**Project kick-off: compact pneumatic slide table**

Our customer leases bench assembly cells to small manufacturers. Cells come back worn and are refitted by technicians with hand tools. They need a pneumatic slide table to move a sucker, small gripper or part holder. Volume is 1,500 a year.

**Performance**
- Stroke 10 mm. Each end can be shortened by up to 5 mm from outside, then locked.
- Theoretical force at 0.5 MPa: 113 N out, 85 N back.
- Payload 15 N; speed 50 to 500 mm/s; 0.05 J absorbed at either end without outside dampers.
- Moments in motion: 7.3 N m pitch, 7.3 N m yaw, 5.8 N m roll, with no play that a hand can feel.
- Filtered, oil-free air, 0.15 to 0.7 MPa, proof 1.2 MPa. Dry indoor use.
- Five million double strokes between overhauls.

**Fit**
- The tooling face stands 32 mm above the machine plate; existing fixtures fix this.
- At most 75 mm wide and 140 mm long over everything, at full stroke. At most 500 g.
- Machine plate: two fixings 40 mm apart, M5 from behind or M4 from above, with 4 mm dowels.
- Tooling: four M4 on 35 x 28 mm on top, with 4 mm dowels; two M5 38 mm apart at the front.
- Two M5 air ports and the stroke adjustment on the left, seen along the outward stroke with the tooling face up. The customer's 4 mm round magnetic switches go on the right.

A 20 mm stroke version will follow and should share as many pieces as possible.

**Cost**
Factory cost should stay under €90.

We are a mid-sized pneumatics maker with our own machining, grinding and assembly. Regular suppliers cover castings, sheet work, mouldings, profiles, forgings, heat treatment, coatings and catalogue components.

# The design

Lengths run from the body's front face, heights from the machine plate, with the table retracted.

**1. What the leased cell really loads**

The thrust is modest; the moments and the blows at the stroke ends size the slide. The moving parts weigh about 0.2 kg by estimate. With 1.5 kg on top, 0.05 J allows √(2 × 0.05 / 1.7) = 0.24 m/s. At 0.5 m/s it allows 0.4 kg in all, so about 0.2 kg of tooling. Full payload and full speed therefore exclude each other.

**2. 113 N under a 32 mm ceiling**

One cylinder would need 226 mm², a 17 mm bore. With 3.5 mm below, 2.5 mm above and 14 mm for guide and table, it stands 37 mm high. That loses.

Two 12 mm bores side by side give the same area: 2 × 113.1 mm² × 0.5 MPa = 113 N. With 6 mm rods the return is 2 × 84.8 × 0.5 = 85 N. The bores lie 20 mm apart at height 9.5, the rail seat is at 18, and the table fills 20 to 32.

**3. Carrying the moments in 14 mm**

A miniature ball rail 9 mm wide would fit, but its tracks are about 9 mm apart: 5.8 N m puts 640 N on each side. Crossed rollers between one centre rail and two side rails have their lines 18 mm apart, so 320 N.

Each cage holds eight 3 mm rollers, alternately crossed. Four carry each direction at 45°: 322 / (4 × 0.707) = 114 N each in roll. I estimate 200 N on the worst roller under the rated moments, to be tested. The rails are 100Cr6 with only the races hardened, so the material around holes and threads stays tough.

The table's channel is 0.2 mm wider than the 36 mm rail set. Two set screws push one side rail inward until the play is gone.

**4. Pistons that only push and pull**

Rods bolted rigidly to the table would fight the rollers. Each rod instead ends in a steel spool, held in a stepped slot of the end plate. The 7 mm neck has 0.3 mm of play on each side of its 7.6 mm slot, and 0.15 mm endwise before coating. The slots open toward the machine plate, so the spools drop in.

**5. Stops beside the table**

The front face belongs to tooling, so the front screw stands 33 mm left of centre and meets a steel dog on the table. The rear screw stands 20.5 mm left and meets a steel striker. One turn of M8x1 moves a stop 1 mm.

Each screw carries a TPU tip, 6.5 mm across and 3 mm thick. I estimate 460 N and 0.69 mm of squeeze: ½ × 460 × 0.69 = 159 mJ, which covers 50 mJ of motion and 158 N × 0.69 = 109 mJ of thrust.

The price of the side position is yaw: 460 N × 33 mm = 15 N m for an instant. Screw friction should not hold that. Two 3 mm pins, 22 mm apart, locate the centre rail and take 690 N each. Over 3 × 4.4 mm of hole that averages 52 MPa on the aluminium, but about 210 MPa at the hole's mouth, near the yield of 6063-T6. Thicker pins must be worked out before release.

With the screws backed off, TPU bumpers end the stroke at 10.4 mm. The outward blow then passes through the spools, which is to be tested.

**6. Air into two bores from one side**

A 1.8 mm drilling runs on from each port through the first bore and the web into the second, so there are no cross-holes to plug. At 500 mm/s the air moves at 0.5 × 226 / 2.54 = 44 m/s.

The piston seals enter from the rear and must pass the rear drilling. There the bores open to 13 mm, against 12.3 mm over the free seal, so the edges cannot cut them.

The thinnest wall around the pressurised bores is 1.5 mm, beside the mounting threads: 1.2 × 6 / 1.5 = 4.8 MPa.

**7. Let the price and mass choose the metal**

The body holds over 40 cm³ of material: over 310 g in steel, about 110 g in aluminium. Steel would leave under 190 g for everything else.

Milling from bar would mean undercutting two keyhole switch grooves along 70 mm. At the €90 aim, and with a second version to share the die, an extrusion carries grooves and rough bores. The table is extruded too. Hard anodising gives the bores a wearing surface for the five million strokes.

Only the rod beside the switches carries a magnet. It is stainless, which leaves the field to the switches; the other is cheaper chromed C45 of the same shape.

**8. Leave room for 20 mm**

The rod's length sets the stroke. Behind the retracted pistons 19.5 mm of bore is free, so rods 10 mm longer suit the next version. The centre rail projects 6 mm ahead of the body, into a window in the end plate, because the cages will run there at 20 mm stroke. In this version the nose carries no rollers. The dog will need a new position.

**Making**

- Body: 6063-T6 extrusion, machined on five sides, bores honed, hard anodised. Both rear-end bore steps must be reachable from the end.
- Table: 6063-T6 extrusion; both rail seats milled in one set-up, so they stay parallel.
- End plate, stop block, rear bracket: milled from 6061-T6 flat bar. The end plate's window corners are broached.
- Rails: milled soft, races induction hardened, then ground. A small run-out in each race root clears the wheel.
- Covers, rods, magnet seats, pistons, spools, striker, stop screws: turned.
- Dog: milled from C45 and nickel plated.
- Bumpers and tips: moulded TPU. The barbs of the end plate's button and the tips strip from the mould; the ring bumpers' mould parts behind their lips.
- Bought: roller cages, NBR seals and O-rings, magnet and its washer, circlips, pins, screws and nuts.

There is no wiring. The hoses join the fixed body, so they never flex with the stroke; switches are fitted by the customer.

**Assembly**

1. Press the rail pins into the body. Fit the front covers with seals, O-rings and bumpers, then their circlips.
2. Build both piston stacks, grease them and push them in from the rear. The ramped spanner flats lift the rod seals' lips. Close with the rear covers and circlips.
3. Press the striker into the table and build the guide in it, off the body, where a key still reaches the side rail screws. Set the preload, then lock the loose rail.
4. Set the guide on its pins and screw it down from below.
5. Press the button into the end plate, screw the plate to the table, drop in the spools and screw them to the rods.
6. Fit dog, block, bracket, stop screws and nuts.

For service, a worn tip comes out with its stop screw. With the rear bracket, rear covers and spool screws removed, the pistons draw out rearward and the guide's preload stays untouched.

**Check against the brief**

- Tooling height 32 mm: met.
- Width: met, 64.5 of 75 mm over the stop block; air fittings, not yet chosen, may stand 25 mm off the body.
- Length: met, about 122 of 140 mm extended with both stop screws backed off a turn.
- Mass 500 g: the drawn pieces add up to about 450 g, which is the stated mass; to be tested by weighing.
- Force: met in theory, 113 N and 85 N; seal friction takes some.
- Supply: to be tested at 0.15 MPa, where 34 N out and 25 N back must overcome friction.
- Stroke and 5 mm adjustment at each end: met, 10 mm between the tips and five turns each.
- Fixings, ports and switch grooves: met at 40, 35 × 28 and 38 mm, with ports left and grooves right.
- Payload, moments and freedom from play: to be tested.
- Speed: to be tested, from 50 up to 500 mm/s with about 0.2 kg of tooling. The full 15 N is limited to 240 mm/s: at 500 it would strike with ½ × 1.7 × 0.5² = 0.21 J, and the brief asks the ends to take 0.05 J. Whether the customer accepts both speeds with their loads is still to be asked; if not, the stops must absorb 0.21 J.
- 0.05 J at the ends: to be tested.
- Proof pressure: to be tested; the calculated wall stress is low.
- Oil-free running, dry indoor use and five million strokes: to be tested, on greased NBR seals; the rollers' life over 100 km has to be calculated.
- Sharing with the 20 mm version: met for body and rails.
- Cost: not costed; parts and work at 1,500 a year have yet to be added up. The extrusions, the single carbon-steel rod, the shared turned parts and the bought cages serve it.

Known weak spots are the yaw from off-centre stops and the 0.4 mm of metal outside the end plate's screw counterbores. Both stay open: the blow's 15 N m is twice the guide's rated yaw, so the rollers must be checked for it by calculation and the rail pins made thicker; softer tips alone would still leave over 10 N m; the plate needs smaller screw heads.

design.py (build123d, millimetres) builds the pieces and their assembly, and ends with product, the parts list, where each made piece names the folder of its shop programs. Its other words: bodies: what moves as one, the first standing still; joins: how the copies of a body hold; joints: a tree, each at 0 in the pose drawn; after: joints that move first; holds_by: the pair that keeps a setting, or hand, or load; flexible: thin and springy; stops: copies that meet at the end of a range; couples: gears, screws, belts and cables; order: each copy with the way it comes from, and how far; show: about six seconds of the product at work; stands: false if it is held, hung or bolted down; mounted: what a wall, door or bench holds; comes_out: pulls right out; planet: wheels on a carrier; carries: the load of its use; yearly: how many are made in a year; spec: the ratings, loads, sizes and flows of such a product; drives: what moves each axis; tools: tool points with their payload. Part 1 of 2:

FILE: design.py
"""Twin-bore pneumatic slide table: 12 mm bores, 10 mm stroke, crossed-roller guide, mirrored layout, a stop screw at each end.

The prismatic pieces are drawn in the slide's own frame, retracted: x runs from the body's front face to the rear,
z from the mounting face to the table, and the ports and stops are at -y. Round pieces stand along z."""
import math

from build123d import *


# Overall
WIDTH = 50
HEIGHT = 32
STROKE = 10
OVERTRAVEL = 0.4  # with the stop screws backed off, the bumpers end the stroke between 10 and 11
POSE = 1.5
STOP_RANGE = 5  # each stop screw shortens the stroke by up to this

# Fits and holes
PLAY = 0.05  # in a slip fit
COATED_PLAY = 0.08  # off rods and spigots, with room for the hard anodising and the chrome
PRESS = 0.03  # on a steel pin that is pressed in
SOFT_PRESS = 0.2  # on a TPU plug that is pressed in
BARB, BARB_L, BARB_ROOM = 0.35, 1.2, 0.1  # its barb stands so far over the hole's edge
LEAD, SMALL_LEAD = 0.3, 0.1  # lead-in at holes and on turned edges; where the wall is thin
TAPER_L = 0.8  # a 20 degree lead-in, on the rods' noses and the pressed pin
EDGE_R = 0.5  # corners of the extrusions
POINT = 140  # drill point angle
PITCH = {3: 0.5, 4: 0.7, 5: 0.8, 8: 1}
M4_CLEAR, M4_CBORE, M4_CBORE_DEPTH = 4.3, 7.4, 4.4
DOWEL_D, DOWEL_SLOT_L, DOWEL_DEPTH = 4, 5, 3  # for ISO 2338 pins
REAM_STOCK, REAM_ROOM = 0.2, 0.55  # a reamed hole's pilot is so much narrower and deeper
RECESS = 1  # seats of the stop block and the dog
RECESS_PLAY = 0.1

# Body
BODY_L, BODY_H = 70, 19.5
RAIL_SEAT, RAIL_SEAT_W = 18, 37
BAND_Y, BAND_W, BAND_DEPTH = 10, 9, 0.5  # relief bands in the mounting face
SENSOR_Z, SENSOR_D, SENSOR_IN, SENSOR_SLIT, SENSOR_BLEND = (6.5, 12.5), 4.2, 3.5, 3.1, 1  # keyhole grooves for 4 mm round magnetic switches
BORE, BORE_Y, BORE_Z = 12, (-10, 10), 9.5
MOUTH_D, FRONT_MOUTH, REAR_MOUTH = 14, 9.8, 3.3  # seats of the covers
RELIEF_D, RELIEF_L = 13, 11.5  # the bores are wider past the rear port, so that the piston seals go in clear of its edges
SEAL_LEAD_R, SEAL_LEAD_L = 0.4, 0.7  # 30 degree lead-in for the seals
RING_GROOVE_D, RING_GROOVE_W = 14.6, 1.1  # DIN 472 groove for a 14 mm bore
FRONT_RING, REAR_RING = 1.8, 1  # from each end face to its groove
MOUNT_X, MOUNT_THREAD = (15, 55), 10  # M5 from below; the core hole passes an M4 bolt from above
DOWEL_Y = -20
RAIL_SCREW_X = (6, 31)
RAIL_CBORE_D, RAIL_CBORE_DEPTH = 8, 4.4
PIN_X, PIN_D, PIN_L = (23, 45), 3, 10  # ISO 2338 m6 pins in H7 holes line the centre rail up with the bores
PIN_SLOT_L, PIN_HOLE = 4, PIN_L / 2 + 0.5  # in the rail; the rear pin stands in a slot
PORT_X, PORT_THREAD = (20.5, 60), 5  # M5x0.8 ports: the front one retracts, the rear one extends
PASSAGE_D = 1.8  # drilled on from each port through the first bore into the second; 1.3 is too fine for its depth
PASSAGE_END = BORE_Y[1] - BORE / 2 + 0.3
FIXING_Z = (5, 14)  # M4 holes in the rear face and for the stop block
REAR_HOLE_Y, REAR_THREAD = (-20, 0), 6.7

# Table: top and channel
GAP = 2  # end plate to body, retracted
TABLE_L, TABLE_Z = 71, 20
TABLE_FRONT, TABLE_REAR = -GAP, TABLE_L - GAP
TABLE_CHAMFER = 1.5
TOP_BAND_W = 12
CHANNEL_W, CHANNEL_Z = 36, 26.5
PRELOAD_GAP = 0.2  # behind the side rail that the set screws press
VAULT_W, VAULT_Z = 19, 27.2  # room over the centre rail
CORNER_RELIEF_W, CORNER_RELIEF_H = 1.5, 0.5  # clears the side rails' corners
TOOL_X, TOOL_Y = (6, 41), (-14, 14)  # M4 for the tooling; the dowel hole and slot lie between them
ACCESS_D = 8  # passes the head of an M4 mounting bolt
SIDE_SCREW_X, SIDE_SCREW_Y = (23, 48), 14.5
PRELOAD_Z, PRELOAD_L = 23, 5  # a set screw stands behind each screw of that rail
PLATE_SCREW_Y, PLATE_SCREW_Z, PLATE_SCREW_THREAD = (-20.9, 20.9), 27.4, 9.6

# End plate
PLATE_T, PLATE_Z0, PLATE_Z1, PLATE_CHAMFER = 8, 3, 31.5, 1.2
PLATE_FRONT = TABLE_FRONT - PLATE_T
POCKET_W, POCKET_DEPTH, NECK_SLOT_W, SLOT_LEAD = 13.6, 3.5, 7.6, 0.4
WINDOW_W, WINDOW_H, WINDOW_R = 17.6, 9, 0.3  # takes the centre rail's nose
FRONT_TOOL_Y, FRONT_TOOL_Z = (-19, 19), 17.5  # M5 for the tooling
BUFFER_Z, BUFFER_D, BUFFER_HOLE = 13, 9.5, 6
BUFFER_STEM_D, BUFFER_GRIP = 5, 2.5  # the barb catches behind this neck of the hole

# Guide: the stock section for 3 mm crossed rollers
RAIL_H, RAIL_EDGE = 8, 0.3
RACE_Y, RACE_Z, RACE_GAP = 9, 22.5, 1.4
ROLLER_D, ROLLER_L, ROLLER_PITCH, ROLLERS = 3, 2.9, 5, 8
VEE = ROLLER_D / math.sqrt(2)  # from a roller's centre to the root of its groove
VEE_RELIEF_W, VEE_RELIEF_DEPTH = 0.4, 0.1  # run-out for the grinding wheel
RACE_MOUTH_R = 0.5  # root of the lead-in at each end of a race
CENTRE_RAIL_L, CENTRE_RAIL_W, CENTRE_RAIL_NOSE = 55, 2 * RACE_Y - RACE_GAP, 6  # its nose carries the cages in the longer strokes that share this rail
CENTRE_RAIL_X = CENTRE_RAIL_L / 2 - CENTRE_RAIL_NOSE
CENTRE_END_Y = (-4, 4)
SIDE_RAIL_L, SIDE_RAIL_W = 60, CHANNEL_W / 2 - RACE_Y - RACE_GAP / 2
SIDE_RAIL_X = sum(SIDE_SCREW_X) / 2
SIDE_END_Y = 14
M3_CLEAR, M3_CBORE, M3_CBORE_DEPTH, M3_CBORE_R = 3.4, 6, 2.8, 0.2  # leaves tough steel behind the race's skin
END_SCREW_L, END_SCREW_D, END_SCREW_H, END_THREAD = 5, 7.5, 1.8, 6  # the heads reach 0.7 over the cage's rib
CAGE_L, CAGE_H, CAGE_T, CAGE_RIB = ROLLERS * ROLLER_PITCH, 7.5, 0.8, 2.75
CAGE_X = (SIDE_RAIL_X - SIDE_RAIL_L / 2 + CENTRE_RAIL_X + CENTRE_RAIL_L / 2) / 2
WINDOW_Z = RAIL_SEAT + RAIL_H / 2

# Covers and seals
RING_T, RING_BORE, RING_GAP, RING_LUG, RING_HOLE = 1, 12.4, 5.2, 2, 0.8
FRONT_COVER_X, REAR_COVER_X = FRONT_RING + RING_GROOVE_W, BODY_L - REAR_RING - RING_GROOVE_W
FRONT_SPIGOT_D, REAR_SPIGOT_D, COVER_FLANGE_D = BORE - COATED_PLAY, RELIEF_D - COATED_PLAY, MOUTH_D - 0.2  # the spigot centres the cover
FRONT_COVER_L, FRONT_FLANGE = 16.4, FRONT_MOUTH - FRONT_COVER_X
REAR_COVER_L, REAR_FLANGE = 5.2, REAR_COVER_X - (BODY_L - REAR_MOUTH) - PLAY  # its cone stops in the O-ring's lead-in
REAR_CONE_L = (COVER_FLANGE_D - REAR_SPIGOT_D) / 2 * SEAL_LEAD_L / SEAL_LEAD_R
FRONT_ORING_BORE, REAR_ORING_BORE, ORING_CORD, ORING_GROOVE_W = 10, 11, 1, 1.4
FRONT_GROOVE_D, REAR_GROOVE_D = (d - 2 * 0.8 * ORING_CORD for d in (BORE, RELIEF_D))  # the O-rings are squeezed by a fifth
FRONT_ORING, REAR_ORING = 11.9, 3.2  # groove centres from the covers' outer faces
GLAND_Z, GLAND_L, GLAND_D, GLAND_LIP_D = 1.8, 3.8, 10, 8  # the rod seal is folded through the lip and springs out into its groove
ROD_SEAL_H, SEAL_SQUEEZE = 3.4, 0.25  # the free lips stand so far past rod and groove
BUMPER_D, BUMPER_BORE, BUMPER_T, BUMPER_SEAT, BUMPER_LIP = 9.6, 6.5, 2.3, 1.6, 0.9
BUMPER_X = FRONT_COVER_X + FRONT_COVER_L - BUMPER_SEAT

# Floating joints
JOINT_D, JOINT_NECK_D, JOINT_COLLAR_D, JOINT_FLANGE = 13, 7, 10.5, 3
JOINT_FLOAT = 0.15  # end play; the coats leave 0.1 of it
JOINT_NECK_L = PLATE_T - POCKET_DEPTH + JOINT_FLOAT
JOINT_L = 2 * JOINT_FLANGE + JOINT_NECK_L
JOINT_X = PLATE_FRONT + POCKET_DEPTH - JOINT_FLANGE - JOINT_FLOAT / 2
JOINT_CSK_D, CSK_HEAD_D = 9.6, 8.96  # ISO 10642 M4

# Rods and pistons
ROD_D = 6
ROD_X = JOINT_X + JOINT_L
SEAT_X = BUMPER_X + BUMPER_T + STROKE + OVERTRAVEL  # the rod's length sets the stroke
ROD_L = SEAT_X - ROD_X
ROD_THREAD = 7
FLATS_AF, FLATS_L, FLATS_R = 5, 2.5, 5  # the flats run out in a ramp, which the rod seal's lip climbs on fitting
SEAT_D, SEAT_FLANGE, SEAT_L, SEAT_BORE = 11.5, 2.4, 7.2, 5.1
MAGNET_BORE, MAGNET_T, WASHER_D, WASHER_T = 8, 4, 10, 1  # the washer is drawn free; the magnet squeezes it by a fifth, and it bulges clear of the bore
SEAT_HUB_D = MAGNET_BORE - 0.1
PISTON_D, PISTON_L, PISTON_LAND, PISTON_GROOVE_D, PISTON_GROOVE_W = 11.9, 5, 1.3, 8, 2
PISTON_SEAL_W, PISTON_SQUEEZE = 1.6, 0.15  # the free seal stands so far past bore and groove
PISTON_SLOT_W, PISTON_SLOT_DEPTH = 2, 0.8  # for a forked driver
TAIL_D, TAIL_THREAD, TAIL_CHAMFER = 5, 7, 0.6  # M5, sealed with thread locker
TAIL_L = SEAT_L + PISTON_L + TAIL_CHAMFER

# Stops; the screws are set for the full stroke
TIP_D, TIP_T, TIP_STEM_D, TIP_GRIP = 6.5, 3, 4, 2.5  # 95 Shore A: 0.05 J on top of the full thrust squeezes the head by under a quarter
TIP_HOLE = TIP_GRIP + BARB_ROOM + BARB_L  # the stem stands on the hole's flat floor
TIP_ROOM_D, TIP_ROOM_L = 8.2, 2  # in block and bracket, so that the head bulges clear of the thread
STOP_D, STOP_L, STOP_Z = 8, 31.5 - TIP_T, 24  # M8x1, both 31.5 long over the tip
STOP_CHAMFER, STOP_SOCKET, STOP_SOCKET_DEPTH = 0.7, 4 + PLAY, 4  # for a 4 mm hexagon key
SOCKET_PILOT, SOCKET_PILOT_DEPTH, SOCKET_LEAD = 4.15, 5, 0.4
NUT_AF, NUT_T = 11, 4
NUT_SLACK = 3.6
KIT_Z, KIT_H, KIT_T, KIT_CHAMFER = 0.5, 29, 11, 1  # stop block and rear bracket
SIDE_SEAT_Y = -WIDTH / 2 + RECESS
BLOCK_X, BLOCK_W, BLOCK_NECK_W, BLOCK_THREAD = 1.8, 15.5, 13.5, 6
BLOCK_FOOT_Z, BLOCK_R = 17.5, 5.5  # above this it steps back from the table
BLOCK_STEP_Z, BLOCK_STEP = 19, 1  # above this its rear face clears the dog at the very end of the stroke
FRONT_STOP_Y = -33
DOG_X, DOG_L, DOG_H, DOG_W = TABLE_FRONT + 25, 20, 9, 13.5
DOG_Z = TABLE_Z + DOG_H / 2
DOG_SCREW_X, DOG_CBORE_DEPTH = (DOG_X + 4.5, DOG_X + DOG_L - 4.5), 7
BRACKET_W, BRACKET_FOOT_H, BRACKET_ARM_W, BRACKET_R = 31, 18, 16, 3.5  # an L, its arm
BRACKET_Y = sum(REAR_HOLE_Y) / 2 - BRACKET_W / 2
REAR_STOP_Y = -20.5
STRIKER_Y, STRIKER_Z, STRIKER_D, STRIKER_T = -21.5, 24.5, 6, 1  # takes the rear stop, flush with the table's end
STRIKER_PIN_D, STRIKER_PIN_L, STRIKER_HOLE = 4, 5, 5.5
STRIKER_X = TABLE_REAR - STRIKER_T
FRONT_STOP_X = DOG_X - STROKE - TIP_T  # inner ends of the stop screws
REAR_STOP_X = TABLE_REAR + TIP_T

# Socket screws: head diameter, key, socket depth
CAP_HEAD = {3: (5.5, 2.5, 1.65), 4: (7, 3, 2.2)}

ON, UNDER = (Align.CENTER, Align.CENTER, Align.MIN), (Align.CENTER, Align.CENTER, Align.MAX)
UP, DOWN, FRONT, REAR, PORT_SIDE, SENSOR_SIDE = (0, 0, 1), (0, 0, -1), (-1, 0, 0), (1, 0, 0), (0, -1, 0), (0, 1, 0)


def facing(way, points):
    """Places for holes in a face that looks that way."""
    return Locations(*[Plane(p, z_dir=way).location for p in points])


def point_length(d):
    return d / 2 / math.tan(math.radians(POINT / 2))


def core_depth(size, thread):
    """How deep the tap drill goes for a blind thread."""
    return thread + 1.5 * PITCH[size] + 0.05


def hole(d, depth, lead=0.0, pointed=False):
    Cylinder(d / 2, depth, align=UNDER, mode=Mode.SUBTRACT)
    if lead:
        Cone(d / 2, d / 2 + lead, lead, align=UNDER, mode=Mode.SUBTRACT)
    if pointed:
        with Locations((0, 0, -depth)):
            Cone(0, d / 2, point_length(d), align=UNDER, mode=Mode.SUBTRACT)


def tapped(size, thread, lead=LEAD):
    """A blind thread with its core hole."""
    hole(size, thread, lead)
    hole(size - PITCH[size], core_depth(size, thread), pointed=True)


def reamed(d, depth, pointed=True):
    """A blind reamed hole with its pilot."""
    hole(d, depth, LEAD)
    hole(d - REAM_STOCK, depth + REAM_ROOM, pointed=pointed)


def counterbored(through, depth=M4_CBORE_DEPTH):
    hole(M4_CLEAR, through)
    hole(M4_CBORE, depth)


def half_section(*points):
    """The outline (radius, z) of a round piece."""
    with BuildSketch(Plane.XZ) as outline:
        Polygon(*points, align=None)
    return outline.sketch


def groove(inner, outer, z, width):
    return half_section((inner / 2, z), (outer / 2, z), (outer / 2, z + width), (inner / 2, z + width))


def barb_room(d):
    """The diameter of the groove that takes the barb of a plug in that hole."""
    return d + 2 * BARB + BARB_ROOM


def hexagon(across, z):
    with BuildSketch(Plane.XY.offset(z)) as key:
        RegularPolygon(across / 2, 6, major_radius=False)
    return key.sketch


def slot_outline(at, into, length, width):
    with BuildSketch(Plane(at, x_dir=REAR, z_dir=into)) as slot:
        SlotOverall(length, width)
    return slot.sketch


def dowel_slot(at, into, length=DOWEL_SLOT_L, width=DOWEL_D, depth=DOWEL_DEPTH):
    """A short slot along x, with its lead-in."""
    extrude(slot_outline(at, into, length, width), depth, mode=Mode.SUBTRACT)
    extrude(slot_outline(at, into, length + 2 * LEAD, width + 2 * LEAD), LEAD, taper=45, mode=Mode.SUBTRACT)


def seal_lead_in(d, depth):
    """Where a bore of that diameter begins, so far under the face."""
    with Locations((0, 0, -depth)):
        Cone(d / 2, d / 2 + SEAL_LEAD_R, SEAL_LEAD_L, align=UNDER, mode=Mode.SUBTRACT)


def body_section():
    with BuildSketch() as section:
        Rectangle(WIDTH, BODY_H, align=(Align.CENTER, Align.MIN))
        with Locations((0, RAIL_SEAT)):
            Rectangle(RAIL_SEAT_W, BODY_H, align=(Align.CENTER, Align.MIN), mode=Mode.SUBTRACT)
        with Locations([(WIDTH / 2 - SENSOR_IN, z) for z in SENSOR_Z]):
            Circle(SENSOR_D / 2, mode=Mode.SUBTRACT)
            Rectangle(SENSOR_IN, SENSOR_SLIT, align=(Align.MIN, Align.CENTER), mode=Mode.SUBTRACT)
        fillet([v for v in section.vertices() if WIDTH / 2 - SENSOR_IN + 0.01 < v.X < WIDTH / 2 - SENSOR_IN + SENSOR_D / 2 - 0.01], SENSOR_BLEND)
        fillet([v for v in section.vertices() if abs(v.X) > WIDTH / 2 - 0.01], EDGE_R)
        chamfer([v for v in section.vertices().group_by(Axis.Y)[-1] if abs(v.X) < RAIL_SEAT_W / 2 + 0.01], EDGE_R)
        with Locations((-BAND_Y, 0), (BAND_Y, 0)):
            Trapezoid(BAND_W, BAND_DEPTH, 45, align=(Align.CENTER, Align.MIN), mode=Mode.SUBTRACT)
    return section.sketch


def make_body():
    with BuildPart() as body:
        extrude(Plane.YZ * body_section(), BODY_L, dir=REAR)
        # Cylinder bores, with a mouth, a lead-in and a ring groove at each end
        with facing(FRONT, [(0, y, BORE_Z) for y in BORE_Y]):
            hole(BORE, BODY_L)
        with facing(REAR, [(BODY_L, y, BORE_Z) for y in BORE_Y]):
            hole(RELIEF_D, RELIEF_L)
            seal_lead_in(BORE, RELIEF_L)
        for way, x, mouth, seat, ring in ((FRONT, 0, FRONT_MOUTH, BORE, FRONT_RING), (REAR, BODY_L, REAR_MOUTH, RELIEF_D, REAR_RING)):
            with facing(way, [(x, y, BORE_Z) for y in BORE_Y]):
                hole(MOUTH_D, mouth, LEAD)
                seal_lead_in(seat, mouth)
                with Locations((0, 0, -ring)):
                    hole(RING_GROOVE_D, RING_GROOVE_W)
        # Mounting face
        with facing(DOWN, [(x, 0, 0) for x in MOUNT_X]):
            hole(5, MOUNT_THREAD, LEAD)
            hole(5 - PITCH[5], RAIL_SEAT)
        with facing(DOWN, [(x, 0, 0) for x in RAIL_SCREW_X]):
            hole(M4_CLEAR, RAIL_SEAT)
            hole(RAIL_CBORE_D, RAIL_CBORE_DEPTH, LEAD)
        with facing(DOWN, [(MOUNT_X[0], DOWEL_Y, 0)]):
            reamed(DOWEL_D, DOWEL_DEPTH)
        dowel_slot((MOUNT_X[1], DOWEL_Y, 0), UP)
        # Rail seat
        with facing(UP, [(x, 0, RAIL_SEAT) for x in PIN_X]):
            reamed(PIN_D, PIN_L / 2)
        # Port side
        with facing(PORT_SIDE, [(x, -WIDTH / 2, BORE_Z) for x in PORT_X]):
            tapped(5, PORT_THREAD)
            hole(PASSAGE_D, WIDTH / 2 + PASSAGE_END)
        with Locations((BLOCK_X + KIT_T / 2, SIDE_SEAT_Y, 0)):
            Box(KIT_T + RECESS_PLAY, RECESS, BODY_H, align=(Align.CENTER, Align.MAX, Align.MIN), mode=Mode.SUBTRACT)
        with facing(PORT_SIDE, [(BLOCK_X + KIT_T / 2, SIDE_SEAT_Y, z) for z in FIXING_Z]):
            tapped(4, BLOCK_THREAD)
        # Rear face
        with facing(REAR, [(BODY_L, y, z) for y in REAR_HOLE_Y for z in FIXING_Z]):
            tapped(4, REAR_THREAD)
    return body.part


def table_section():
    left, right = -CHANNEL_W / 2, CHANNEL_W / 2 + PRELOAD_GAP
    with BuildSketch() as section:
        with Locations((0, TABLE_Z)):
            Rectangle(WIDTH, HEIGHT - TABLE_Z, align=(Align.CENTER, Align.MIN))
        chamfer(section.vertices().group_by(Axis.Y)[-1], TABLE_CHAMFER)
        with Locations((left, TABLE_Z)):
            Rectangle(right - left, CHANNEL_Z - TABLE_Z, align=(Align.MIN, Align.MIN), mode=Mode.SUBTRACT)
        feet = section.vertices().group_by(Axis.Y)[0].sort_by(Axis.X)
        fillet([feet[0], feet[-1]], EDGE_R)
        chamfer([v for v in section.vertices().group_by(Axis.Y)[0] if abs(v.X) < right + 0.01], EDGE_R)
        with Locations((0, CHANNEL_Z)):
            Trapezoid(VAULT_W, VAULT_Z - CHANNEL_Z, 45, align=(Align.CENTER, Align.MIN), mode=Mode.SUBTRACT)
        with Locations((left + CORNER_RELIEF_W / 2, CHANNEL_Z), (right - CORNER_RELIEF_W / 2, CHANNEL_Z)):
            Trapezoid(CORNER_RELIEF_W, CORNER_RELIEF_H, 60, align=(Align.CENTER, Align.MIN), mode=Mode.SUBTRACT)
        with Locations((0, HEIGHT - BAND_DEPTH / 2)):
            Trapezoid(TOP_BAND_W, BAND_DEPTH, 45, rotation=180, mode=Mode.SUBTRACT)
    return section.sketch


def make_table():
    band, wall = HEIGHT - BAND_DEPTH, (WIDTH - CHANNEL_W) / 2
    with BuildPart() as table:
        extrude(Plane.YZ.offset(TABLE_FRONT) * table_section(), TABLE_L, dir=REAR)
        # Top
        with facing(UP, [(x, y, HEIGHT) for x in TOOL_X for y in TOOL_Y]):
            hole(4, HEIGHT - CHANNEL_Z, LEAD)
        with facing(UP, [(x, side * SIDE_SCREW_Y, HEIGHT) for x in SIDE_SCREW_X for side in (-1, 1)]):
            hole(3, HEIGHT - CHANNEL_Z, LEAD)
        with facing(UP, [(x, 0, band) for x in MOUNT_X]):
            hole(ACCESS_D, HEIGHT - CHANNEL_Z, LEAD)
        with facing(UP, [(TOOL_X[0], 0, band)]):
            reamed(DOWEL_D, DOWEL_DEPTH, pointed=False)
        dowel_slot((TOOL_X[1], 0, band), DOWN)
        # Sides
        with Locations((DOG_X + DOG_L / 2, SIDE_SEAT_Y, TABLE_Z)):
            Box(DOG_L + RECESS_PLAY, RECESS, HEIGHT - TABLE_Z, align=(Align.CENTER, Align.MAX, Align.MIN), mode=Mode.SUBTRACT)
        with facing(PORT_SIDE, [(x, SIDE_SEAT_Y, DOG_Z) for x in DOG_SCREW_X]):
            hole(4, wall - RECESS, LEAD)
        with facing(SENSOR_SIDE, [(x, WIDTH / 2, PRELOAD_Z) for x in SIDE_SCREW_X]):
            hole(4, wall, LEAD)
        # Ends
        with facing(FRONT, [(TABLE_FRONT, y, PLATE_SCREW_Z) for y in PLATE_SCREW_Y]):
            tapped(4, PLATE_SCREW_THREAD, lead=SMALL_LEAD)
        with facing(REAR, [(TABLE_REAR, STRIKER_Y, STRIKER_Z)]):
            hole(STRIKER_D + RECESS_PLAY, STRIKER_T)
        with facing(REAR, [(STRIKER_X, STRIKER_Y, STRIKER_Z)]):
            reamed(STRIKER_PIN_D, STRIKER_HOLE)
    return table.part


def plate_section():
    with BuildSketch() as section:
        with Locations((0, PLATE_Z0)):
            Rectangle(WIDTH, PLATE_Z1 - PLATE_Z0, align=(Align.CENTER, Align.MIN))
        chamfer(section.vertices().group_by(Axis.Y)[-1], PLATE_CHAMFER)
        with Locations((0, WINDOW_Z)):
            RectangleRounded(WINDOW_W, WINDOW_H, WINDOW_R, mode=Mode.SUBTRACT)
    return section.sketch


def make_end_plate():
    face = Plane.YZ.offset(PLATE_FRONT)
    with BuildPart() as plate:
        extrude(face * plate_section(), PLATE_T, dir=REAR)
        # Stepped slots for the floating joints, open toward the mounting face
        for width, depth in ((POCKET_W, POCKET_DEPTH), (NECK_SLOT_W, PLATE_T)):
            with BuildSketch(face):
                with Locations([(y, BORE_Z) for y in BORE_Y]):
                    Circle(width / 2)
                    Rectangle(width, BORE_Z, align=(Align.CENTER, Align.MAX))
                with Locations([(y, PLATE_Z0) for y in BORE_Y]):
                    Trapezoid(width + 2 * SLOT_LEAD, SLOT_LEAD, 45, align=(Align.CENTER, Align.MIN))
            extrude(amount=depth, mode=Mode.SUBTRACT)
        with facing(FRONT, [(PLATE_FRONT, y, PLATE_SCREW_Z) for y in PLATE_SCREW_Y]):
            counterbored(PLATE_T)
        with facing(FRONT, [(PLATE_FRONT, y, FRONT_TOOL_Z) for y in FRONT_TOOL_Y]):
            hole(5, PLATE_T, LEAD)
        with facing(FRONT, [(PLATE_FRONT, 0, BUFFER_Z)]):
            hole(BUFFER_HOLE, PLATE_T - BUFFER_GRIP)
        with facing(REAR, [(TABLE_FRONT, 0, BUFFER_Z)]):
            hole(BUFFER_STEM_D, PLATE_T, LEAD)
    return plate.part


def race():
    """The square way that the crossed rollers run in, with a run-out in each root."""
    with BuildSketch() as way:
        Rectangle(ROLLER_D, ROLLER_D, rotation=45)
        Rectangle(2 * (VEE + VEE_RELIEF_DEPTH), VEE_RELIEF_W)
    return way.sketch


def race_mouth(at, way):
    """The outline of a race's lead-in, on the end that looks that way."""
    with BuildSketch(Plane(at, x_dir=UP, z_dir=-Vector(way))) as mouth:
        RectangleRounded(ROLLER_D + 2 * LEAD, ROLLER_D + 2 * LEAD, RACE_MOUTH_R + LEAD, rotation=45)
    return mouth.sketch


def make_centre_rail():
    """Its origin is the middle of its base."""
    with BuildPart() as rail:
        with BuildSketch(Plane.YZ) as section:
            Rectangle(CENTRE_RAIL_W, RAIL_H, align=(Align.CENTER, Align.MIN))
            chamfer(section.vertices(), RAIL_EDGE)
            with Locations([(side * RACE_Y, RACE_Z - RAIL_SEAT) for side in (-1, 1)]):
                add(race(), mode=Mode.SUBTRACT)
        extrude(amount=CENTRE_RAIL_L / 2, both=True)
        with facing(DOWN, [(x - CENTRE_RAIL_X, 0, 0) for x in RAIL_SCREW_X]):
            hole(4, RAIL_H, LEAD)
        with facing(DOWN, [(MOUNT_X[0] - CENTRE_RAIL_X, 0, 0)]):
            hole(ACCESS_D, RAIL_H, LEAD)
        with facing(DOWN, [(PIN_X[0] - CENTRE_RAIL_X, 0, 0)]):
            reamed(PIN_D, PIN_HOLE)
        dowel_slot((PIN_X[1] - CENTRE_RAIL_X, 0, 0), UP, PIN_SLOT_L, PIN_D, PIN_HOLE)
        for way in (FRONT, REAR):
            for side in (-1, 1):
                extrude(race_mouth((way[0] * CENTRE_RAIL_L / 2, side * RACE_Y, RACE_Z - RAIL_SEAT), way), LEAD, taper=45, mode=Mode.SUBTRACT)
            with facing(way, [(way[0] * CENTRE_RAIL_L / 2, y, RAIL_H / 2) for y in CENTRE_END_Y]):
                tapped(3, END_THREAD)
    return rail.part


def make_side_rail():
    """Its origin is the middle of its roller line; the rail lies at +y of it."""
    with BuildPart() as rail:
        with BuildSketch(Plane.YZ) as section:
            with Locations((RACE_GAP / 2, 0)):
                Rectangle(SIDE_RAIL_W, RAIL_H, align=(Align.MIN, Align.CENTER))
            chamfer(section.vertices(), RAIL_EDGE)
            add(race(), mode=Mode.SUBTRACT)
        extrude(amount=SIDE_RAIL_L / 2, both=True)
        with facing(DOWN, [(x - SIDE_RAIL_X, SIDE_SCREW_Y - RACE_Y, -RAIL_H / 2) for x in SIDE_SCREW_X]):
            hole(M3_CLEAR, RAIL_H)
            hole(M3_CBORE, M3_CBORE_DEPTH)
        fillet(rail.edges().filter_by(GeomType.CIRCLE).group_by(SortBy.RADIUS)[-1].group_by(Axis.Z)[-1], M3_CBORE_R)
        for way in (FRONT, REAR):
            extrude(race_mouth((way[0] * SIDE_RAIL_L / 2, 0, 0), way), LEAD, taper=45, mode=Mode.SUBTRACT)
            with facing(way, [(way[0] * SIDE_RAIL_L / 2, SIDE_END_Y - RACE_Y, 0)]):
                tapped(3, END_THREAD)
    return rail.part


def make_front_cover():
    flange, spigot, bore = COVER_FLANGE_D / 2, FRONT_SPIGOT_D / 2, ROD_D / 2
    with BuildPart() as cover:
        revolve(half_section((bore, 0), (flange - LEAD, 0), (flange, LEAD), (flange, FRONT_FLANGE - LEAD), (flange - LEAD, FRONT_FLANGE), (spigot, FRONT_FLANGE),
                             (spigot, FRONT_COVER_L - LEAD), (spigot - LEAD, FRONT_COVER_L), (bore, FRONT_COVER_L)), Axis.Z)
        revolve(groove(FRONT_GROOVE_D, MOUTH_D, FRONT_ORING - ORING_GROOVE_W / 2, ORING_GROOVE_W), Axis.Z, mode=Mode.SUBTRACT)
        revolve(groove(0, GLAND_D, GLAND_Z, GLAND_L), Axis.Z, mode=Mode.SUBTRACT)
        with facing(DOWN, [(0, 0, 0)]):
            hole(GLAND_LIP_D, GLAND_Z, LEAD)
        with facing(UP, [(0, 0, FRONT_COVER_L)]):
            hole(BUMPER_D, BUMPER_SEAT)
        revolve(groove(0, barb_room(BUMPER_D), FRONT_COVER_L - BUMPER_SEAT, BUMPER_LIP + BARB_ROOM), Axis.Z, mode=Mode.SUBTRACT)
        with facing(UP, [(0, 0, FRONT_COVER_L - BUMPER_SEAT)]):
            hole(ROD_D, 1, LEAD)
    return cover.part


def make_rear_cover():
    flange, spigot = COVER_FLANGE_D / 2, REAR_SPIGOT_D / 2
    with BuildPart() as cover:
        revolve(half_section((0, 0), (flange, 0), (flange, REAR_FLANGE), (spigot, REAR_FLANGE + REAR_CONE_L),
                             (spigot, REAR_COVER_L - LEAD), (spigot - LEAD, REAR_COVER_L), (0, REAR_COVER_L)), Axis.Z)
        revolve(groove(REAR_GROOVE_D, MOUTH_D, REAR_ORING - ORING_GROOVE_W / 2, ORING_GROOVE_W), Axis.Z, mode=Mode.SUBTRACT)
    return cover.part


def make_plain_rod():
    r, tail, end = (ROD_D - COATED_PLAY) / 2, TAIL_D / 2, ROD_L + TAIL_L
    with BuildPart() as rod:
        revolve(half_section((0, 0), (r - LEAD, 0), (r, TAPER_L), (r, ROD_L), (tail, ROD_L), (tail, end - TAIL_CHAMFER), (tail - TAIL_CHAMFER, end), (0, end)), Axis.Z)
        with facing(DOWN, [(0, 0, 0)]):
            tapped(4, ROD_THREAD, lead=SMALL_LEAD)
        with BuildSketch(Plane.YZ):
            with Locations([(side * (FLATS_AF / 2 + FLATS_R), 0) for side in (-1, 1)]):
                SlotCenterToCenter(2 * FLATS_L, 2 * FLATS_R, rotation=90)
        extrude(amount=ROD_D, both=True, mode=Mode.SUBTRACT)  # spanner flats
    return rod.part


def make_magnet_rod():
    """The same rod in stainless steel, which leaves the magnet's field to the switches."""
    return make_plain_rod()


def make_magnet_seat():
    r, hub, bore = SEAT_D / 2, SEAT_HUB_D / 2, SEAT_BORE / 2
    with BuildPart() as seat:
        revolve(half_section((bore, 0), (r - LEAD, 0), (r, LEAD), (r, SEAT_FLANGE), (hub, SEAT_FLANGE), (hub, SEAT_L - LEAD), (hub - LEAD, SEAT_L), (bore, SEAT_L)), Axis.Z)
        with facing(DOWN, [(0, 0, 0)]):
            hole(SEAT_BORE, SEAT_L, SMALL_LEAD)
    return seat.part


def make_piston():
    with BuildPart() as piston:
        Cylinder(PISTON_D / 2, PISTON_L, align=ON)
        chamfer(piston.edges().filter_by(GeomType.CIRCLE), LEAD)
        revolve(groove(PISTON_GROOVE_D, BORE, PISTON_LAND, PISTON_GROOVE_W), Axis.Z, mode=Mode.SUBTRACT)
        for way, z in ((DOWN, 0), (UP, PISTON_L)):
            with facing(way, [(0, 0, z)]):
                hole(TAIL_D, PISTON_L, LEAD)
        with Locations((0, 0, PISTON_L)):
            Box(BORE, PISTON_SLOT_W, PISTON_SLOT_DEPTH, align=UNDER, mode=Mode.SUBTRACT)
    return piston.part


def make_floating_joint():
    with BuildPart() as joint:
        Cylinder(JOINT_D / 2, JOINT_FLANGE, align=ON)
        Cylinder(JOINT_COLLAR_D / 2, JOINT_L, align=ON)
        revolve(groove(JOINT_NECK_D, JOINT_D, JOINT_FLANGE, JOINT_NECK_L), Axis.Z, mode=Mode.SUBTRACT)
        chamfer([e for e in joint.edges().filter_by(GeomType.CIRCLE) if e.radius > JOINT_NECK_D / 2 + 0.01], LEAD)
        with facing(DOWN, [(0, 0, 0)]):
            hole(M4_CLEAR, JOINT_L, (JOINT_CSK_D - M4_CLEAR) / 2)
    return joint.part


def make_inner_bumper():
    r, lip, bore = (BUMPER_D + SOFT_PRESS) / 2, BUMPER_D / 2 + BARB, BUMPER_BORE / 2
    with BuildPart() as bumper:
        revolve(half_section((bore, 0), (r - LEAD, 0), (lip, BUMPER_LIP - LEAD), (lip, BUMPER_LIP), (r, BUMPER_LIP), (r, BUMPER_T), (bore, BUMPER_T)), Axis.Z)
    return bumper.part


def plug(head_d, head_t, stem_d, grip):
    """A TPU button: its head stands on z = 0, its stem is pressed into a hole below, and its barb catches behind the grip."""
    head, stem, barb, catch = head_d / 2, (stem_d + SOFT_PRESS) / 2, stem_d / 2 + BARB, -grip - BARB_ROOM
    with BuildPart() as button:
        revolve(half_section((0, catch - BARB_L), (stem - LEAD, catch - BARB_L), (barb, catch - LEAD), (barb, catch), (stem, catch), (stem, 0),
                             (head, 0), (head, head_t), (0, head_t)), Axis.Z)
        fillet(button.edges().filter_by(GeomType.CIRCLE).sort_by(Axis.Z)[-1], EDGE_R)
    return button.part


def make_outer_bumper():
    return plug(BUFFER_D, GAP, BUFFER_STEM_D, BUFFER_GRIP)


def make_stop_tip():
    return plug(TIP_D, TIP_T, TIP_STEM_D, TIP_GRIP)


def make_striker():
    head, pin = STRIKER_D / 2, (STRIKER_PIN_D + PRESS) / 2
    with BuildPart() as striker:
        revolve(half_section((0, -STRIKER_PIN_L), (pin - LEAD, -STRIKER_PIN_L), (pin, TAPER_L - STRIKER_PIN_L), (pin, 0), (head, 0),
                             (head, STRIKER_T - SMALL_LEAD), (head - SMALL_LEAD, STRIKER_T), (0, STRIKER_T)), Axis.Z)
    return striker.part


def make_stop_screw():
    """The tip's end lies on z = 0, the key's end at -z."""
    with BuildPart() as screw:
        Cylinder(STOP_D / 2, STOP_L, align=UNDER)
        chamfer(screw.edges().filter_by(GeomType.CIRCLE), STOP_CHAMFER)
        with facing(UP, [(0, 0, 0)]):
            hole(TIP_STEM_D, TIP_HOLE, LEAD)
        revolve(groove(0, barb_room(TIP_STEM_D), -TIP_HOLE, TIP_HOLE - TIP_GRIP), Axis.Z, mode=Mode.SUBTRACT)
        with facing(DOWN, [(0, 0, -STOP_L)]):
            hole(SOCKET_PILOT, SOCKET_PILOT_DEPTH, SOCKET_LEAD, pointed=True)  # pilot and chip room of the broach
        extrude(hexagon(STOP_SOCKET, -STOP_L), STOP_SOCKET_DEPTH, mode=Mode.SUBTRACT)
    return screw.part


def block_section():
    outer, neck, top = SIDE_SEAT_Y - BLOCK_W, SIDE_SEAT_Y - BLOCK_W + BLOCK_NECK_W, KIT_Z + KIT_H
    with BuildSketch() as section:
        Polygon((outer, KIT_Z), (SIDE_SEAT_Y, KIT_Z), (SIDE_SEAT_Y, BLOCK_FOOT_Z), (neck, BLOCK_FOOT_Z + SIDE_SEAT_Y - neck), (neck, top), (outer, top), align=None)
        chamfer(section.vertices().group_by(Axis.Y)[-1], KIT_CHAMFER)
        fillet(section.vertices().sort_by_distance((neck, BODY_H))[0], BLOCK_R)
    return section.sketch


def make_stop_block():
    with BuildPart() as block:
        extrude(Plane.YZ.offset(BLOCK_X) * block_section(), KIT_T, dir=REAR)
        with facing(PORT_SIDE, [(BLOCK_X + KIT_T / 2, SIDE_SEAT_Y - BLOCK_W, z) for z in FIXING_Z]):
            counterbored(BLOCK_W)
        with Locations((BLOCK_X + KIT_T, SIDE_SEAT_Y, BLOCK_STEP_Z)):
            Box(BLOCK_STEP, BLOCK_W, KIT_H, align=(Align.MAX, Align.MAX, Align.MIN), mode=Mode.SUBTRACT)
        with facing(FRONT, [(BLOCK_X, FRONT_STOP_Y, STOP_Z)]):
            hole(STOP_D, KIT_T, LEAD)
        with facing(REAR, [(BLOCK_X + KIT_T - BLOCK_STEP, FRONT_STOP_Y, STOP_Z)]):
            hole(TIP_ROOM_D, TIP_ROOM_L)
    return block.part


def make_dog():
    with BuildPart() as dog:
        with Locations((DOG_X, SIDE_SEAT_Y, DOG_Z)):
            Box(DOG_L, DOG_W, DOG_H, align=(Align.MIN, Align.MAX, Align.CENTER))
        with facing(PORT_SIDE, [(x, SIDE_SEAT_Y - DOG_W, DOG_Z) for x in DOG_SCREW_X]):
            counterbored(DOG_W, DOG_CBORE_DEPTH)
    return dog.part


def bracket_section():
    with BuildSketch() as section:
        with Locations((BRACKET_Y, KIT_Z)):
            Rectangle(BRACKET_W, BRACKET_FOOT_H, align=(Align.MIN, Align.MIN))
            Rectangle(BRACKET_ARM_W, KIT_H, align=(Align.MIN, Align.MIN))
        nook = Vector(BRACKET_Y + BRACKET_ARM_W, KIT_Z + BRACKET_FOOT_H)
        chamfer(section.vertices().sort_by_distance(nook)[1:], KIT_CHAMFER)
        fillet(section.vertices().sort_by_distance(nook)[0], BRACKET_R)
    return section.sketch


def make_rear_bracket():
    with BuildPart() as bracket:
        extrude(Plane.YZ.offset(BODY_L) * bracket_section(), KIT_T, dir=REAR)
        with facing(REAR, [(BODY_L + KIT_T, y, z) for y in REAR_HOLE_Y for z in FIXING_Z]):
            counterbored(KIT_T)
        with facing(REAR, [(BODY_L + KIT_T, REAR_STOP_Y, STOP_Z)]):
            hole(STOP_D, KIT_T, LEAD)
        with facing(FRONT, [(BODY_L, REAR_STOP_Y, STOP_Z)]):
            hole(TIP_ROOM_D, TIP_ROOM_L)
    return bracket.part


# Bought pieces


def roller_places():
    """Along the cage, each roller square to the last."""
    return [Location(((k - (ROLLERS - 1) / 2) * ROLLER_PITCH, 0, 0), (45 if k % 2 else -45, 0, 0)) for k in range(ROLLERS)]


def make_roller():
    with BuildPart() as roller:
        Cylinder(ROLLER_D / 2, ROLLER_L)
        chamfer(roller.edges().filter_by(GeomType.CIRCLE), 0.15)
    return roller.part


def make_roller_cage():
    with BuildPart() as cage:
        Box(CAGE_L, CAGE_T, CAGE_H)
        Box(CAGE_L, CAGE_RIB, CAGE_RIB, rotation=(45, 0, 0))
        with Locations(roller_places()):
            Cylinder((ROLLER_D + PLAY) / 2, ROLLER_D + PLAY, mode=Mode.SUBTRACT)
    return cage.part


def shank(d, length):
    return half_section((0, -length), (0.38 * d, -length), (d / 2, 0.12 * d - length), (d / 2, 0), (0, 0))


def make_cap_screw(d, length):
    head, key, socket = CAP_HEAD[d]
    with BuildPart() as screw:
        Cylinder(head / 2, d, align=ON)
        chamfer(screw.edges().sort_by(Axis.Z)[-1], 0.09 * d)
        revolve(shank(d, length), Axis.Z)
        extrude(hexagon(key, d), -socket, mode=Mode.SUBTRACT)
    return screw.part


def make_joint_screw():
    with BuildPart() as screw:
        revolve(shank(4, 16), Axis.Z)
        Cone(2, CSK_HEAD_D / 2, CSK_HEAD_D / 2 - 2, align=UNDER)
        extrude(hexagon(2.5, 0), -1.76, mode=Mode.SUBTRACT)
    return screw.part


def make_preload_screw():
    with BuildPart() as screw:
        revolve(shank(4, PRELOAD_L), Axis.Z)
        extrude(hexagon(2, 0), -1.95, mode=Mode.SUBTRACT)
    return screw.part


def make_rail_end_screw():
    with BuildPart() as screw:
        Cylinder(END_SCREW_D / 2, END_SCREW_H, align=ON)
        fillet(screw.edges().sort_by(Axis.Z)[-1], EDGE_R)
        revolve(shank(3, END_SCREW_L), Axis.Z)
        with BuildSketch(Plane.XZ.offset(-0.4)):
            Polygon((-1.7, END_SCREW_H), (-0.6, 0.2), (0.6, 0.2), (1.7, END_SCREW_H), align=None)
        slot = extrude(amount=0.8, dir=PORT_SIDE, mode=Mode.SUBTRACT)
        add(slot, rotation=(0, 0, 90), mode=Mode.SUBTRACT)  # cross recess
    return screw.part


def make_lock_nut():
    r, corner = NUT_AF / 2, NUT_AF / math.sqrt(3)
    bevel = (corner + 0.1 - r) * math.tan(math.radians(30))
    with BuildPart() as nut:
        extrude(hexagon(NUT_AF, 0), NUT_T)
        revolve(half_section((STOP_D / 2, 0), (r - 0.1, 0), (corner + 0.1, bevel), (corner + 0.1, NUT_T - bevel), (r - 0.1, NUT_T), (STOP_D / 2, NUT_T)), Axis.Z, mode=Mode.INTERSECT)
    return nut.part


def make_retaining_ring():
    """Sprung into its groove, the gap at +x."""
    reach, across = (RING_GROOVE_D - RING_LUG) / 2 - 0.3, (RING_GAP + RING_LUG) / 2
    with BuildPart() as ring:
        with BuildSketch():
            Circle(RING_GROOVE_D / 2)
            Circle(RING_BORE / 2, mode=Mode.SUBTRACT)
            Rectangle(RING_GROOVE_D, 2 * across, align=(Align.MIN, Align.CENTER), mode=Mode.SUBTRACT)
            with Locations([(math.sqrt(reach**2 - across**2), side * across) for side in (-1, 1)]):
                Circle(RING_LUG / 2)
                Circle(RING_HOLE / 2, mode=Mode.SUBTRACT)  # for the pliers
        extrude(amount=RING_T)
    return ring.part


def make_rail_pin():
    with BuildPart() as pin:
        Cylinder(PIN_D / 2, PIN_L, align=ON)
        chamfer(pin.edges().filter_by(GeomType.CIRCLE), LEAD)
    return pin.part


def make_o_ring(bore):
    with BuildPart() as ring:
        Torus((bore + ORING_CORD) / 2, ORING_CORD / 2)
    return ring.part


def make_rod_seal():
    """A U-cup: the heel on z = 0, the lips toward the pressure, drawn as they stand free."""
    a, b, h = ROD_D / 2, GLAND_D / 2, ROD_SEAL_H
    with BuildPart() as seal:
        revolve(half_section((a + 0.15, 0), (b - 0.1, 0), (b - 0.1, 0.45 * h), (b + SEAL_SQUEEZE, 0.85 * h), (b - 0.1, h), (b - 0.5, h), ((a + b) / 2, 0.5 * h),
                             (a + 0.5, h), (a + 0.1, h), (a - SEAL_SQUEEZE, 0.85 * h), (a + 0.15, 0.45 * h)), Axis.Z)
    return seal.part


def make_piston_seal():
    """A double-acting seal of figure-eight section, drawn as it stands free."""
    inner, outer, lobe = PISTON_GROOVE_D / 2 - PISTON_SQUEEZE, BORE / 2 + PISTON_SQUEEZE, 0.42 * PISTON_SEAL_W
    with BuildPart() as seal:
        with BuildSketch(Plane.XZ):
            with Locations((inner + PISTON_SEAL_W / 2, 0)):
                Circle(PISTON_SEAL_W / 2)
            with Locations((outer - lobe, 0)):
                Circle(lobe)
        revolve(axis=Axis.Z)
    return seal.part


def make_magnet():
    with BuildPart() as magnet:
        revolve(groove(MAGNET_BORE, SEAT_D, 0, MAGNET_T), Axis.Z)
        chamfer(magnet.edges().filter_by(GeomType.CIRCLE), 0.15)
    return magnet.part


def make_magnet_washer():
    with BuildPart() as washer:
        revolve(groove(MAGNET_BORE, WASHER_D, 0, WASHER_T), Axis.Z)
    return washer.part


# Places
FIXED = Location((0, 0, HEIGHT), (180, 0, 0))  # mounting face up
MOVED = FIXED * Pos(-POSE, 0, 0)
CAGED = FIXED * Pos(-POSE / 2, 0, 0)
FRONT_NUT_X, REAR_NUT_X = BLOCK_X - NUT_SLACK, BODY_L + KIT_T
CAGES = {side: CAGED * Pos(CAGE_X, side * RACE_Y, RACE_Z) for side in (-1, 1)}
ROLLING = [((n - 1) * ROLLERS + k, n, side, CAGES[side] * place) for n, side in enumerate(CAGES, 1) for k, place in enumerate(roller_places(), 1)]  # roller, cage, side, place


def toward(way, x, y, z):
    """Stands a round piece at a point with its z that way."""
    return Plane((x, y, z), x_dir=DOWN if way[2] == 0 else REAR, z_dir=way).location


def point(frame, x, y, z):
    return [round(v, 3) for v in (frame * Pos(x, y, z)).position]


if __name__ == "__main__":
    front_cover, rear_cover, retaining_ring = make_front_cover(), make_rear_cover(), make_retaining_ring()
    o_ring, rear_o_ring, rail_pin, preload_screw = make_o_ring(FRONT_ORING_BORE), make_o_ring(REAR_ORING_BORE), make_rail_pin(), make_preload_screw()
    rod_seal, inner_bumper, magnet_seat, piston, piston_seal = make_rod_seal(), make_inner_bumper(), make_magnet_seat(), make_piston(), make_piston_seal()
    floating_joint, joint_screw, side_rail, end_screw = make_floating_joint(), make_joint_screw(), make_side_rail(), make_rail_end_screw()
    cage, roller, stop_screw, stop_tip, lock_nut = make_roller_cage(), make_roller(), make_stop_screw(), make_stop_tip(), make_lock_nut()
    m3x10, m4x12, m4x16, m4x20 = make_cap_screw(3, 10), make_cap_screw(4, 12), make_cap_screw(4, 16), make_cap_screw(4, 20)
    stops = [FIXED * toward(REAR, FRONT_STOP_X, FRONT_STOP_Y, STOP_Z), FIXED * toward(FRONT, REAR_STOP_X, REAR_STOP_Y, STOP_Z)]

    def in_bores(frame, x, way=REAR):
        return [frame * toward(way, x, y, BORE_Z) for y in BORE_Y]

    assembly = Compound(children=[
        FIXED * make_body(),  # Body-1
        *[at * front_cover for at in in_bores(FIXED, FRONT_COVER_X)],  # Front cover
        *[at * rod_seal for at in in_bores(FIXED, FRONT_COVER_X + GLAND_Z)],  # Rod seal
        *[at * inner_bumper for at in in_bores(FIXED, BUMPER_X)],  # Inner bumper
        *[at * rear_cover for at in in_bores(FIXED, REAR_COVER_X, FRONT)],  # Rear cover
        *[at * o_ring for at in in_bores(FIXED, FRONT_COVER_X + FRONT_ORING)],  # O-ring
        *[at * rear_o_ring for at in in_bores(FIXED, REAR_COVER_X - REAR_ORING)],  # Rear O-ring
        *[at * retaining_ring for at in in_bores(FIXED, FRONT_COVER_X - PLAY, FRONT) + in_bores(FIXED, REAR_COVER_X + PLAY)],  # Retaining ring
        in_bores(MOVED, ROD_X)[0] * make_plain_rod(),  # Plain rod-1
        in_bores(MOVED, ROD_X)[1] * make_magnet_rod(),  # Magnet rod-1
        *[at * magnet_seat for at in in_bores(MOVED, SEAT_X)],  # Magnet seat
        in_bores(MOVED, SEAT_X + SEAT_FLANGE)[1] * make_magnet_washer(),  # Magnet washer-1
        in_bores(MOVED, SEAT_X + SEAT_L - MAGNET_T)[1] * make_magnet(),  # Magnet-1
        *[at * piston for at in in_bores(MOVED, SEAT_X + SEAT_L)],  # Piston
        *[at * piston_seal for at in in_bores(MOVED, SEAT_X + SEAT_L + PISTON_LAND + PISTON_GROOVE_W / 2)],  # Piston seal
        *[at * floating_joint for at in in_bores(MOVED, JOINT_X)],  # Floating joint
        *[at * joint_screw for at in in_bores(MOVED, JOINT_X + (JOINT_CSK_D - CSK_HEAD_D) / 2, FRONT)],  # Joint screw
        FIXED * Pos(CENTRE_RAIL_X, 0, RAIL_SEAT) * make_centre_rail(),  # Centre rail-1
        *[FIXED * Pos(x, 0, RAIL_SEAT - PIN_L / 2) * rail_pin for x in PIN_X],  # Rail pin
        *[FIXED * toward(DOWN, x, 0, RAIL_CBORE_DEPTH) * m4x20 for x in RAIL_SCREW_X],  # Centre rail screw
        *[FIXED * toward(way, CENTRE_RAIL_X + way[0] * CENTRE_RAIL_L / 2, y, WINDOW_Z) * end_screw for way in (FRONT, REAR) for y in CENTRE_END_Y],  # Rail end screw
        *[MOVED * toward(way, SIDE_RAIL_X + way[0] * SIDE_RAIL_L / 2, side * SIDE_END_Y, RACE_Z) * end_screw for way in (FRONT, REAR) for side in (-1, 1)],  # Rail end screw
        *[at * cage for at in CAGES.values()],  # Roller cage
        *[at * roller for _, _, _, at in ROLLING],  # Roller
        MOVED * make_table(),  # Table-1
        *[MOVED * Location((SIDE_RAIL_X, side * RACE_Y, RACE_Z), (0, 0, 90 - 90 * side)) * side_rail for side in (-1, 1)],  # Side rail
        *[MOVED * toward(DOWN, x, side * SIDE_SCREW_Y, RACE_Z - RAIL_H / 2 + M3_CBORE_DEPTH) * m3x10 for side in (-1, 1) for x in SIDE_SCREW_X],  # Side rail screw
        *[MOVED * toward(SENSOR_SIDE, x, CHANNEL_W / 2 + PRELOAD_L, PRELOAD_Z) * preload_screw for x in SIDE_SCREW_X],  # Preload screw
        MOVED * toward(REAR, STRIKER_X, STRIKER_Y, STRIKER_Z) * make_striker(),  # Striker-1
        MOVED * make_end_plate(),  # End plate-1
        MOVED * toward(REAR, TABLE_FRONT, 0, BUFFER_Z) * make_outer_bumper(),  # Outer bumper-1
        *[MOVED * toward(FRONT, PLATE_FRONT + M4_CBORE_DEPTH, y, PLATE_SCREW_Z) * m4x12 for y in PLATE_SCREW_Y],  # End plate screw
        MOVED * make_dog(),  # Dog-1
        *[MOVED * toward(PORT_SIDE, x, SIDE_SEAT_Y - DOG_W + DOG_CBORE_DEPTH, DOG_Z) * m4x12 for x in DOG_SCREW_X],  # Dog screw
        FIXED * make_stop_block(),  # Stop block-1
        *[FIXED * toward(PORT_SIDE, BLOCK_X + KIT_T / 2, SIDE_SEAT_Y - BLOCK_W + M4_CBORE_DEPTH, z) * m4x16 for z in FIXING_Z],  # Block screw
        FIXED * make_rear_bracket(),  # Rear bracket-1
        *[FIXED * toward(REAR, BODY_L + KIT_T - M4_CBORE_DEPTH, y, z) * m4x12 for y in REAR_HOLE_Y for z in FIXING_Z],  # Bracket screw
        *[at * stop_screw for at in stops],  # Stop screw
        *[at * stop_tip for at in stops],  # Stop tip
        FIXED * toward(FRONT, FRONT_NUT_X, FRONT_STOP_Y, STOP_Z) * Rot(0, 0, 30) * lock_nut,  # Lock nut-1
        FIXED * toward(REAR, REAR_NUT_X, REAR_STOP_Y, STOP_Z) * lock_nut,  # Lock nut-2
    ])


def copies(name, *numbers):
    return [f"{name}-{n}" for n in numbers]


def made(folder, material, finish, **more):
    return {"folder": folder, "material": material, "finish": finish, **more}


def thread(male, d, start, end):
    return [{"male": male, "d": d, "pitch": PITCH[d], "from": list(start), "to": list(end)}]


def put(names, way, travel):
    """way is given in the slide's own frame."""
    return {"put": names, "from": [way[0], -way[1], -way[2]], "travel": travel}


ANODISED, NICKEL = "matt anodised aluminium", "nickel"
YELLOW_TPU, BLACK_NBR = "#b8952a plastic", "black rubber"
CAGE_UNIT = "crossed roller cage R3 x 8, acetal, with eight 3 mm rollers"
TAIL = thread(True, 5, (0, 0, ROD_L + TAIL_L - TAIL_THREAD), (0, 0, ROD_L + TAIL_L))
TURN = 360 / PITCH[8]  # degrees for a millimetre on a stop screw
STOP_TURNS = [-STOP_L * TURN, STOP_RANGE * TURN]
OUT, IN = STROKE - POSE, -POSE
PISTON_AREA, RING_AREA = 2 * math.pi * BORE**2 / 4, 2 * math.pi * (BORE**2 - ROD_D**2) / 4  # both bores, pushing and pulling
RATED_MPA, TOP_MPA = 0.5, 0.7
PITCHING, YAW, ROLL = 7300, 7300, 5800  # N mm that the guide carries in motion
FRONT_AXIS, REAR_AXIS = point(FIXED, BLOCK_X, FRONT_STOP_Y, STOP_Z), point(FIXED, BODY_L, REAR_STOP_Y, STOP_Z)

product = {
    "name": "Twin-bore pneumatic slide table, 12 x 10, mirrored, with stop screws",
    "yearly": 1500,
    "pieces": {
        "Body": made("body", "aluminium 6063-T6", ANODISED),
        "Table": made("table", "aluminium 6063-T6", ANODISED),
        "End plate": made("end_plate", "aluminium 6061-T6", ANODISED),
        "Centre rail": made("centre_rail", "bearing steel 100Cr6", "ground steel"),
        "Side rail": made("side_rail", "bearing steel 100Cr6", "ground steel"),
        "Front cover": made("front_cover", "aluminium 6061-T6", ANODISED),
        "Rear cover": made("rear_cover", "aluminium 6061-T6", ANODISED),
        "Plain rod": made("plain_rod", "steel C45", "chrome", threads=TAIL),
        "Magnet rod": made("magnet_rod", "stainless steel 303", "stainless steel", threads=TAIL),
        "Magnet seat": made("magnet_seat", "brass C360", "brass"),
        "Piston": made("piston", "brass C360", "brass", threads=thread(False, 5, (0, 0, 0), (0, 0, PISTON_L))),
        "Floating joint": made("floating_joint", "free-cutting steel 11SMnPb30", NICKEL),
        "Inner bumper": made("inner_bumper", "TPU", YELLOW_TPU),
        "Outer bumper": made("outer_bumper", "TPU", YELLOW_TPU),
        "Stop tip": made("stop_tip", "TPU", YELLOW_TPU),
        "Striker": made("striker", "stainless steel 303", "stainless steel"),
        "Dog": made("dog", "steel C45", NICKEL),
        "Stop block": made("stop_block", "aluminium 6061-T6", ANODISED, threads=thread(False, 8, (BLOCK_X, FRONT_STOP_Y, STOP_Z), (BLOCK_X + KIT_T - BLOCK_STEP - TIP_ROOM_L, FRONT_STOP_Y, STOP_Z))),
        "Rear bracket": made("rear_bracket", "aluminium 6061-T6", ANODISED, threads=thread(False, 8, (BODY_L + TIP_ROOM_L, REAR_STOP_Y, STOP_Z), (BODY_L + KIT_T, REAR_STOP_Y, STOP_Z))),
        "Stop screw": made("stop_screw", "free-cutting steel 11SMnPb30", NICKEL, threads=thread(True, 8, (0, 0, 0), (0, 0, -STOP_L))),
        "Roller cage": {"bought": CAGE_UNIT, "material": "acetal (POM)", "finish": "black plastic", "grams": 0.35},
        "Roller": {"bought": CAGE_UNIT, "material": "bearing steel 100Cr6", "finish": "ground steel", "grams": 0.16},
        "Rod seal": {"bought": "pneumatic rod seal 6 x 10 x 3.4, NBR U-cup, 12 bar", "material": "rubber NBR", "finish": BLACK_NBR, "grams": 0.17},
        "Piston seal": {"bought": "pneumatic piston seal 12 x 8 x 1.6, NBR, double-acting, 12 bar", "material": "rubber NBR", "finish": BLACK_NBR, "grams": 0.11},
        "O-ring": {"bought": "ORING 10x1", "material": "rubber NBR", "finish": BLACK_NBR},
        "Rear O-ring": {"bought": "ORING 11x1", "material": "rubber NBR", "finish": BLACK_NBR},
        "Magnet washer": {"bought": "flat rubber washer 8 x 10 x 1, NBR", "material": "rubber NBR", "finish": BLACK_NBR, "grams": 0.04},
        "Magnet": {"bought": "ring magnet 11.5 x 8 x 4, magnetised along, neodymium", "material": "neodymium magnet", "finish": NICKEL, "grams": 1.6},
        "Retaining ring": {"bought": "bore circlip 14 x 1, narrow section, groove 14.6 x 1.1", "material": "spring steel", "finish": NICKEL, "grams": 0.33, "flexible": True},
        "Lock nut": {"bought": "thin nut M8x1, hexagon 11, 4 thick, steel", "material": "steel", "finish": NICKEL, "grams": 1.7, "threads": thread(False, 8, (0, 0, 0), (0, 0, NUT_T))},
        "Rail end screw": {"bought": "low wide-head cross-recess screw M3x5, head 7.5", "material": "steel", "finish": NICKEL, "grams": 0.8, "threads": thread(True, 3, (0, 0, 0), (0, 0, -END_SCREW_L))},
        "Rail pin": {"bought": "ISO2338 3x10"},
        "Centre rail screw": {"bought": "ISO4762 M4x20", "finish": NICKEL},
        "Side rail screw": {"bought": "ISO4762 M3x10", "finish": NICKEL},
        "Preload screw": {"bought": "ISO4026 M4x5", "finish": NICKEL},
        "Joint screw": {"bought": "ISO10642 M4x16", "finish": NICKEL},
        "End plate screw": {"bought": "ISO4762 M4x12", "finish": NICKEL},
        "Dog screw": {"bought": "ISO4762 M4x12", "finish": NICKEL},
        "Block screw": {"bought": "ISO4762 M4x16", "finish": NICKEL},
        "Bracket screw": {"bought": "ISO4762 M4x12", "finish": NICKEL},
    },
    "bodies": {
        "frame": ["Body-1"],
        "table": ["Table-1", "End plate-1", "Outer bumper-1", "Striker-1", "Dog-1", "Plain rod-1", "Magnet rod-1", "Magnet-1", "Magnet washer-1",
                  *copies("Side rail screw", 1, 2, 3, 4), *copies("Rail end screw", 5, 6, 7, 8),
                  *[f"{name}-{n}" for n in (1, 2) for name in ("Side rail", "Preload screw", "End plate screw", "Dog screw", "Floating joint", "Joint screw", "Magnet seat", "Piston", "Piston seal")]],
        "cage 1": ["Roller cage-1"],
        "cage 2": ["Roller cage-2"],
        **{f"roller {k}": [f"Roller-{k}"] for k, _, _, _ in ROLLING},
        "front screw": ["Stop screw-1", "Stop tip-1"],
        "front nut": ["Lock nut-1"],
        "rear screw": ["Stop screw-2", "Stop tip-2"],
        "rear nut": ["Lock nut-2"],
    },
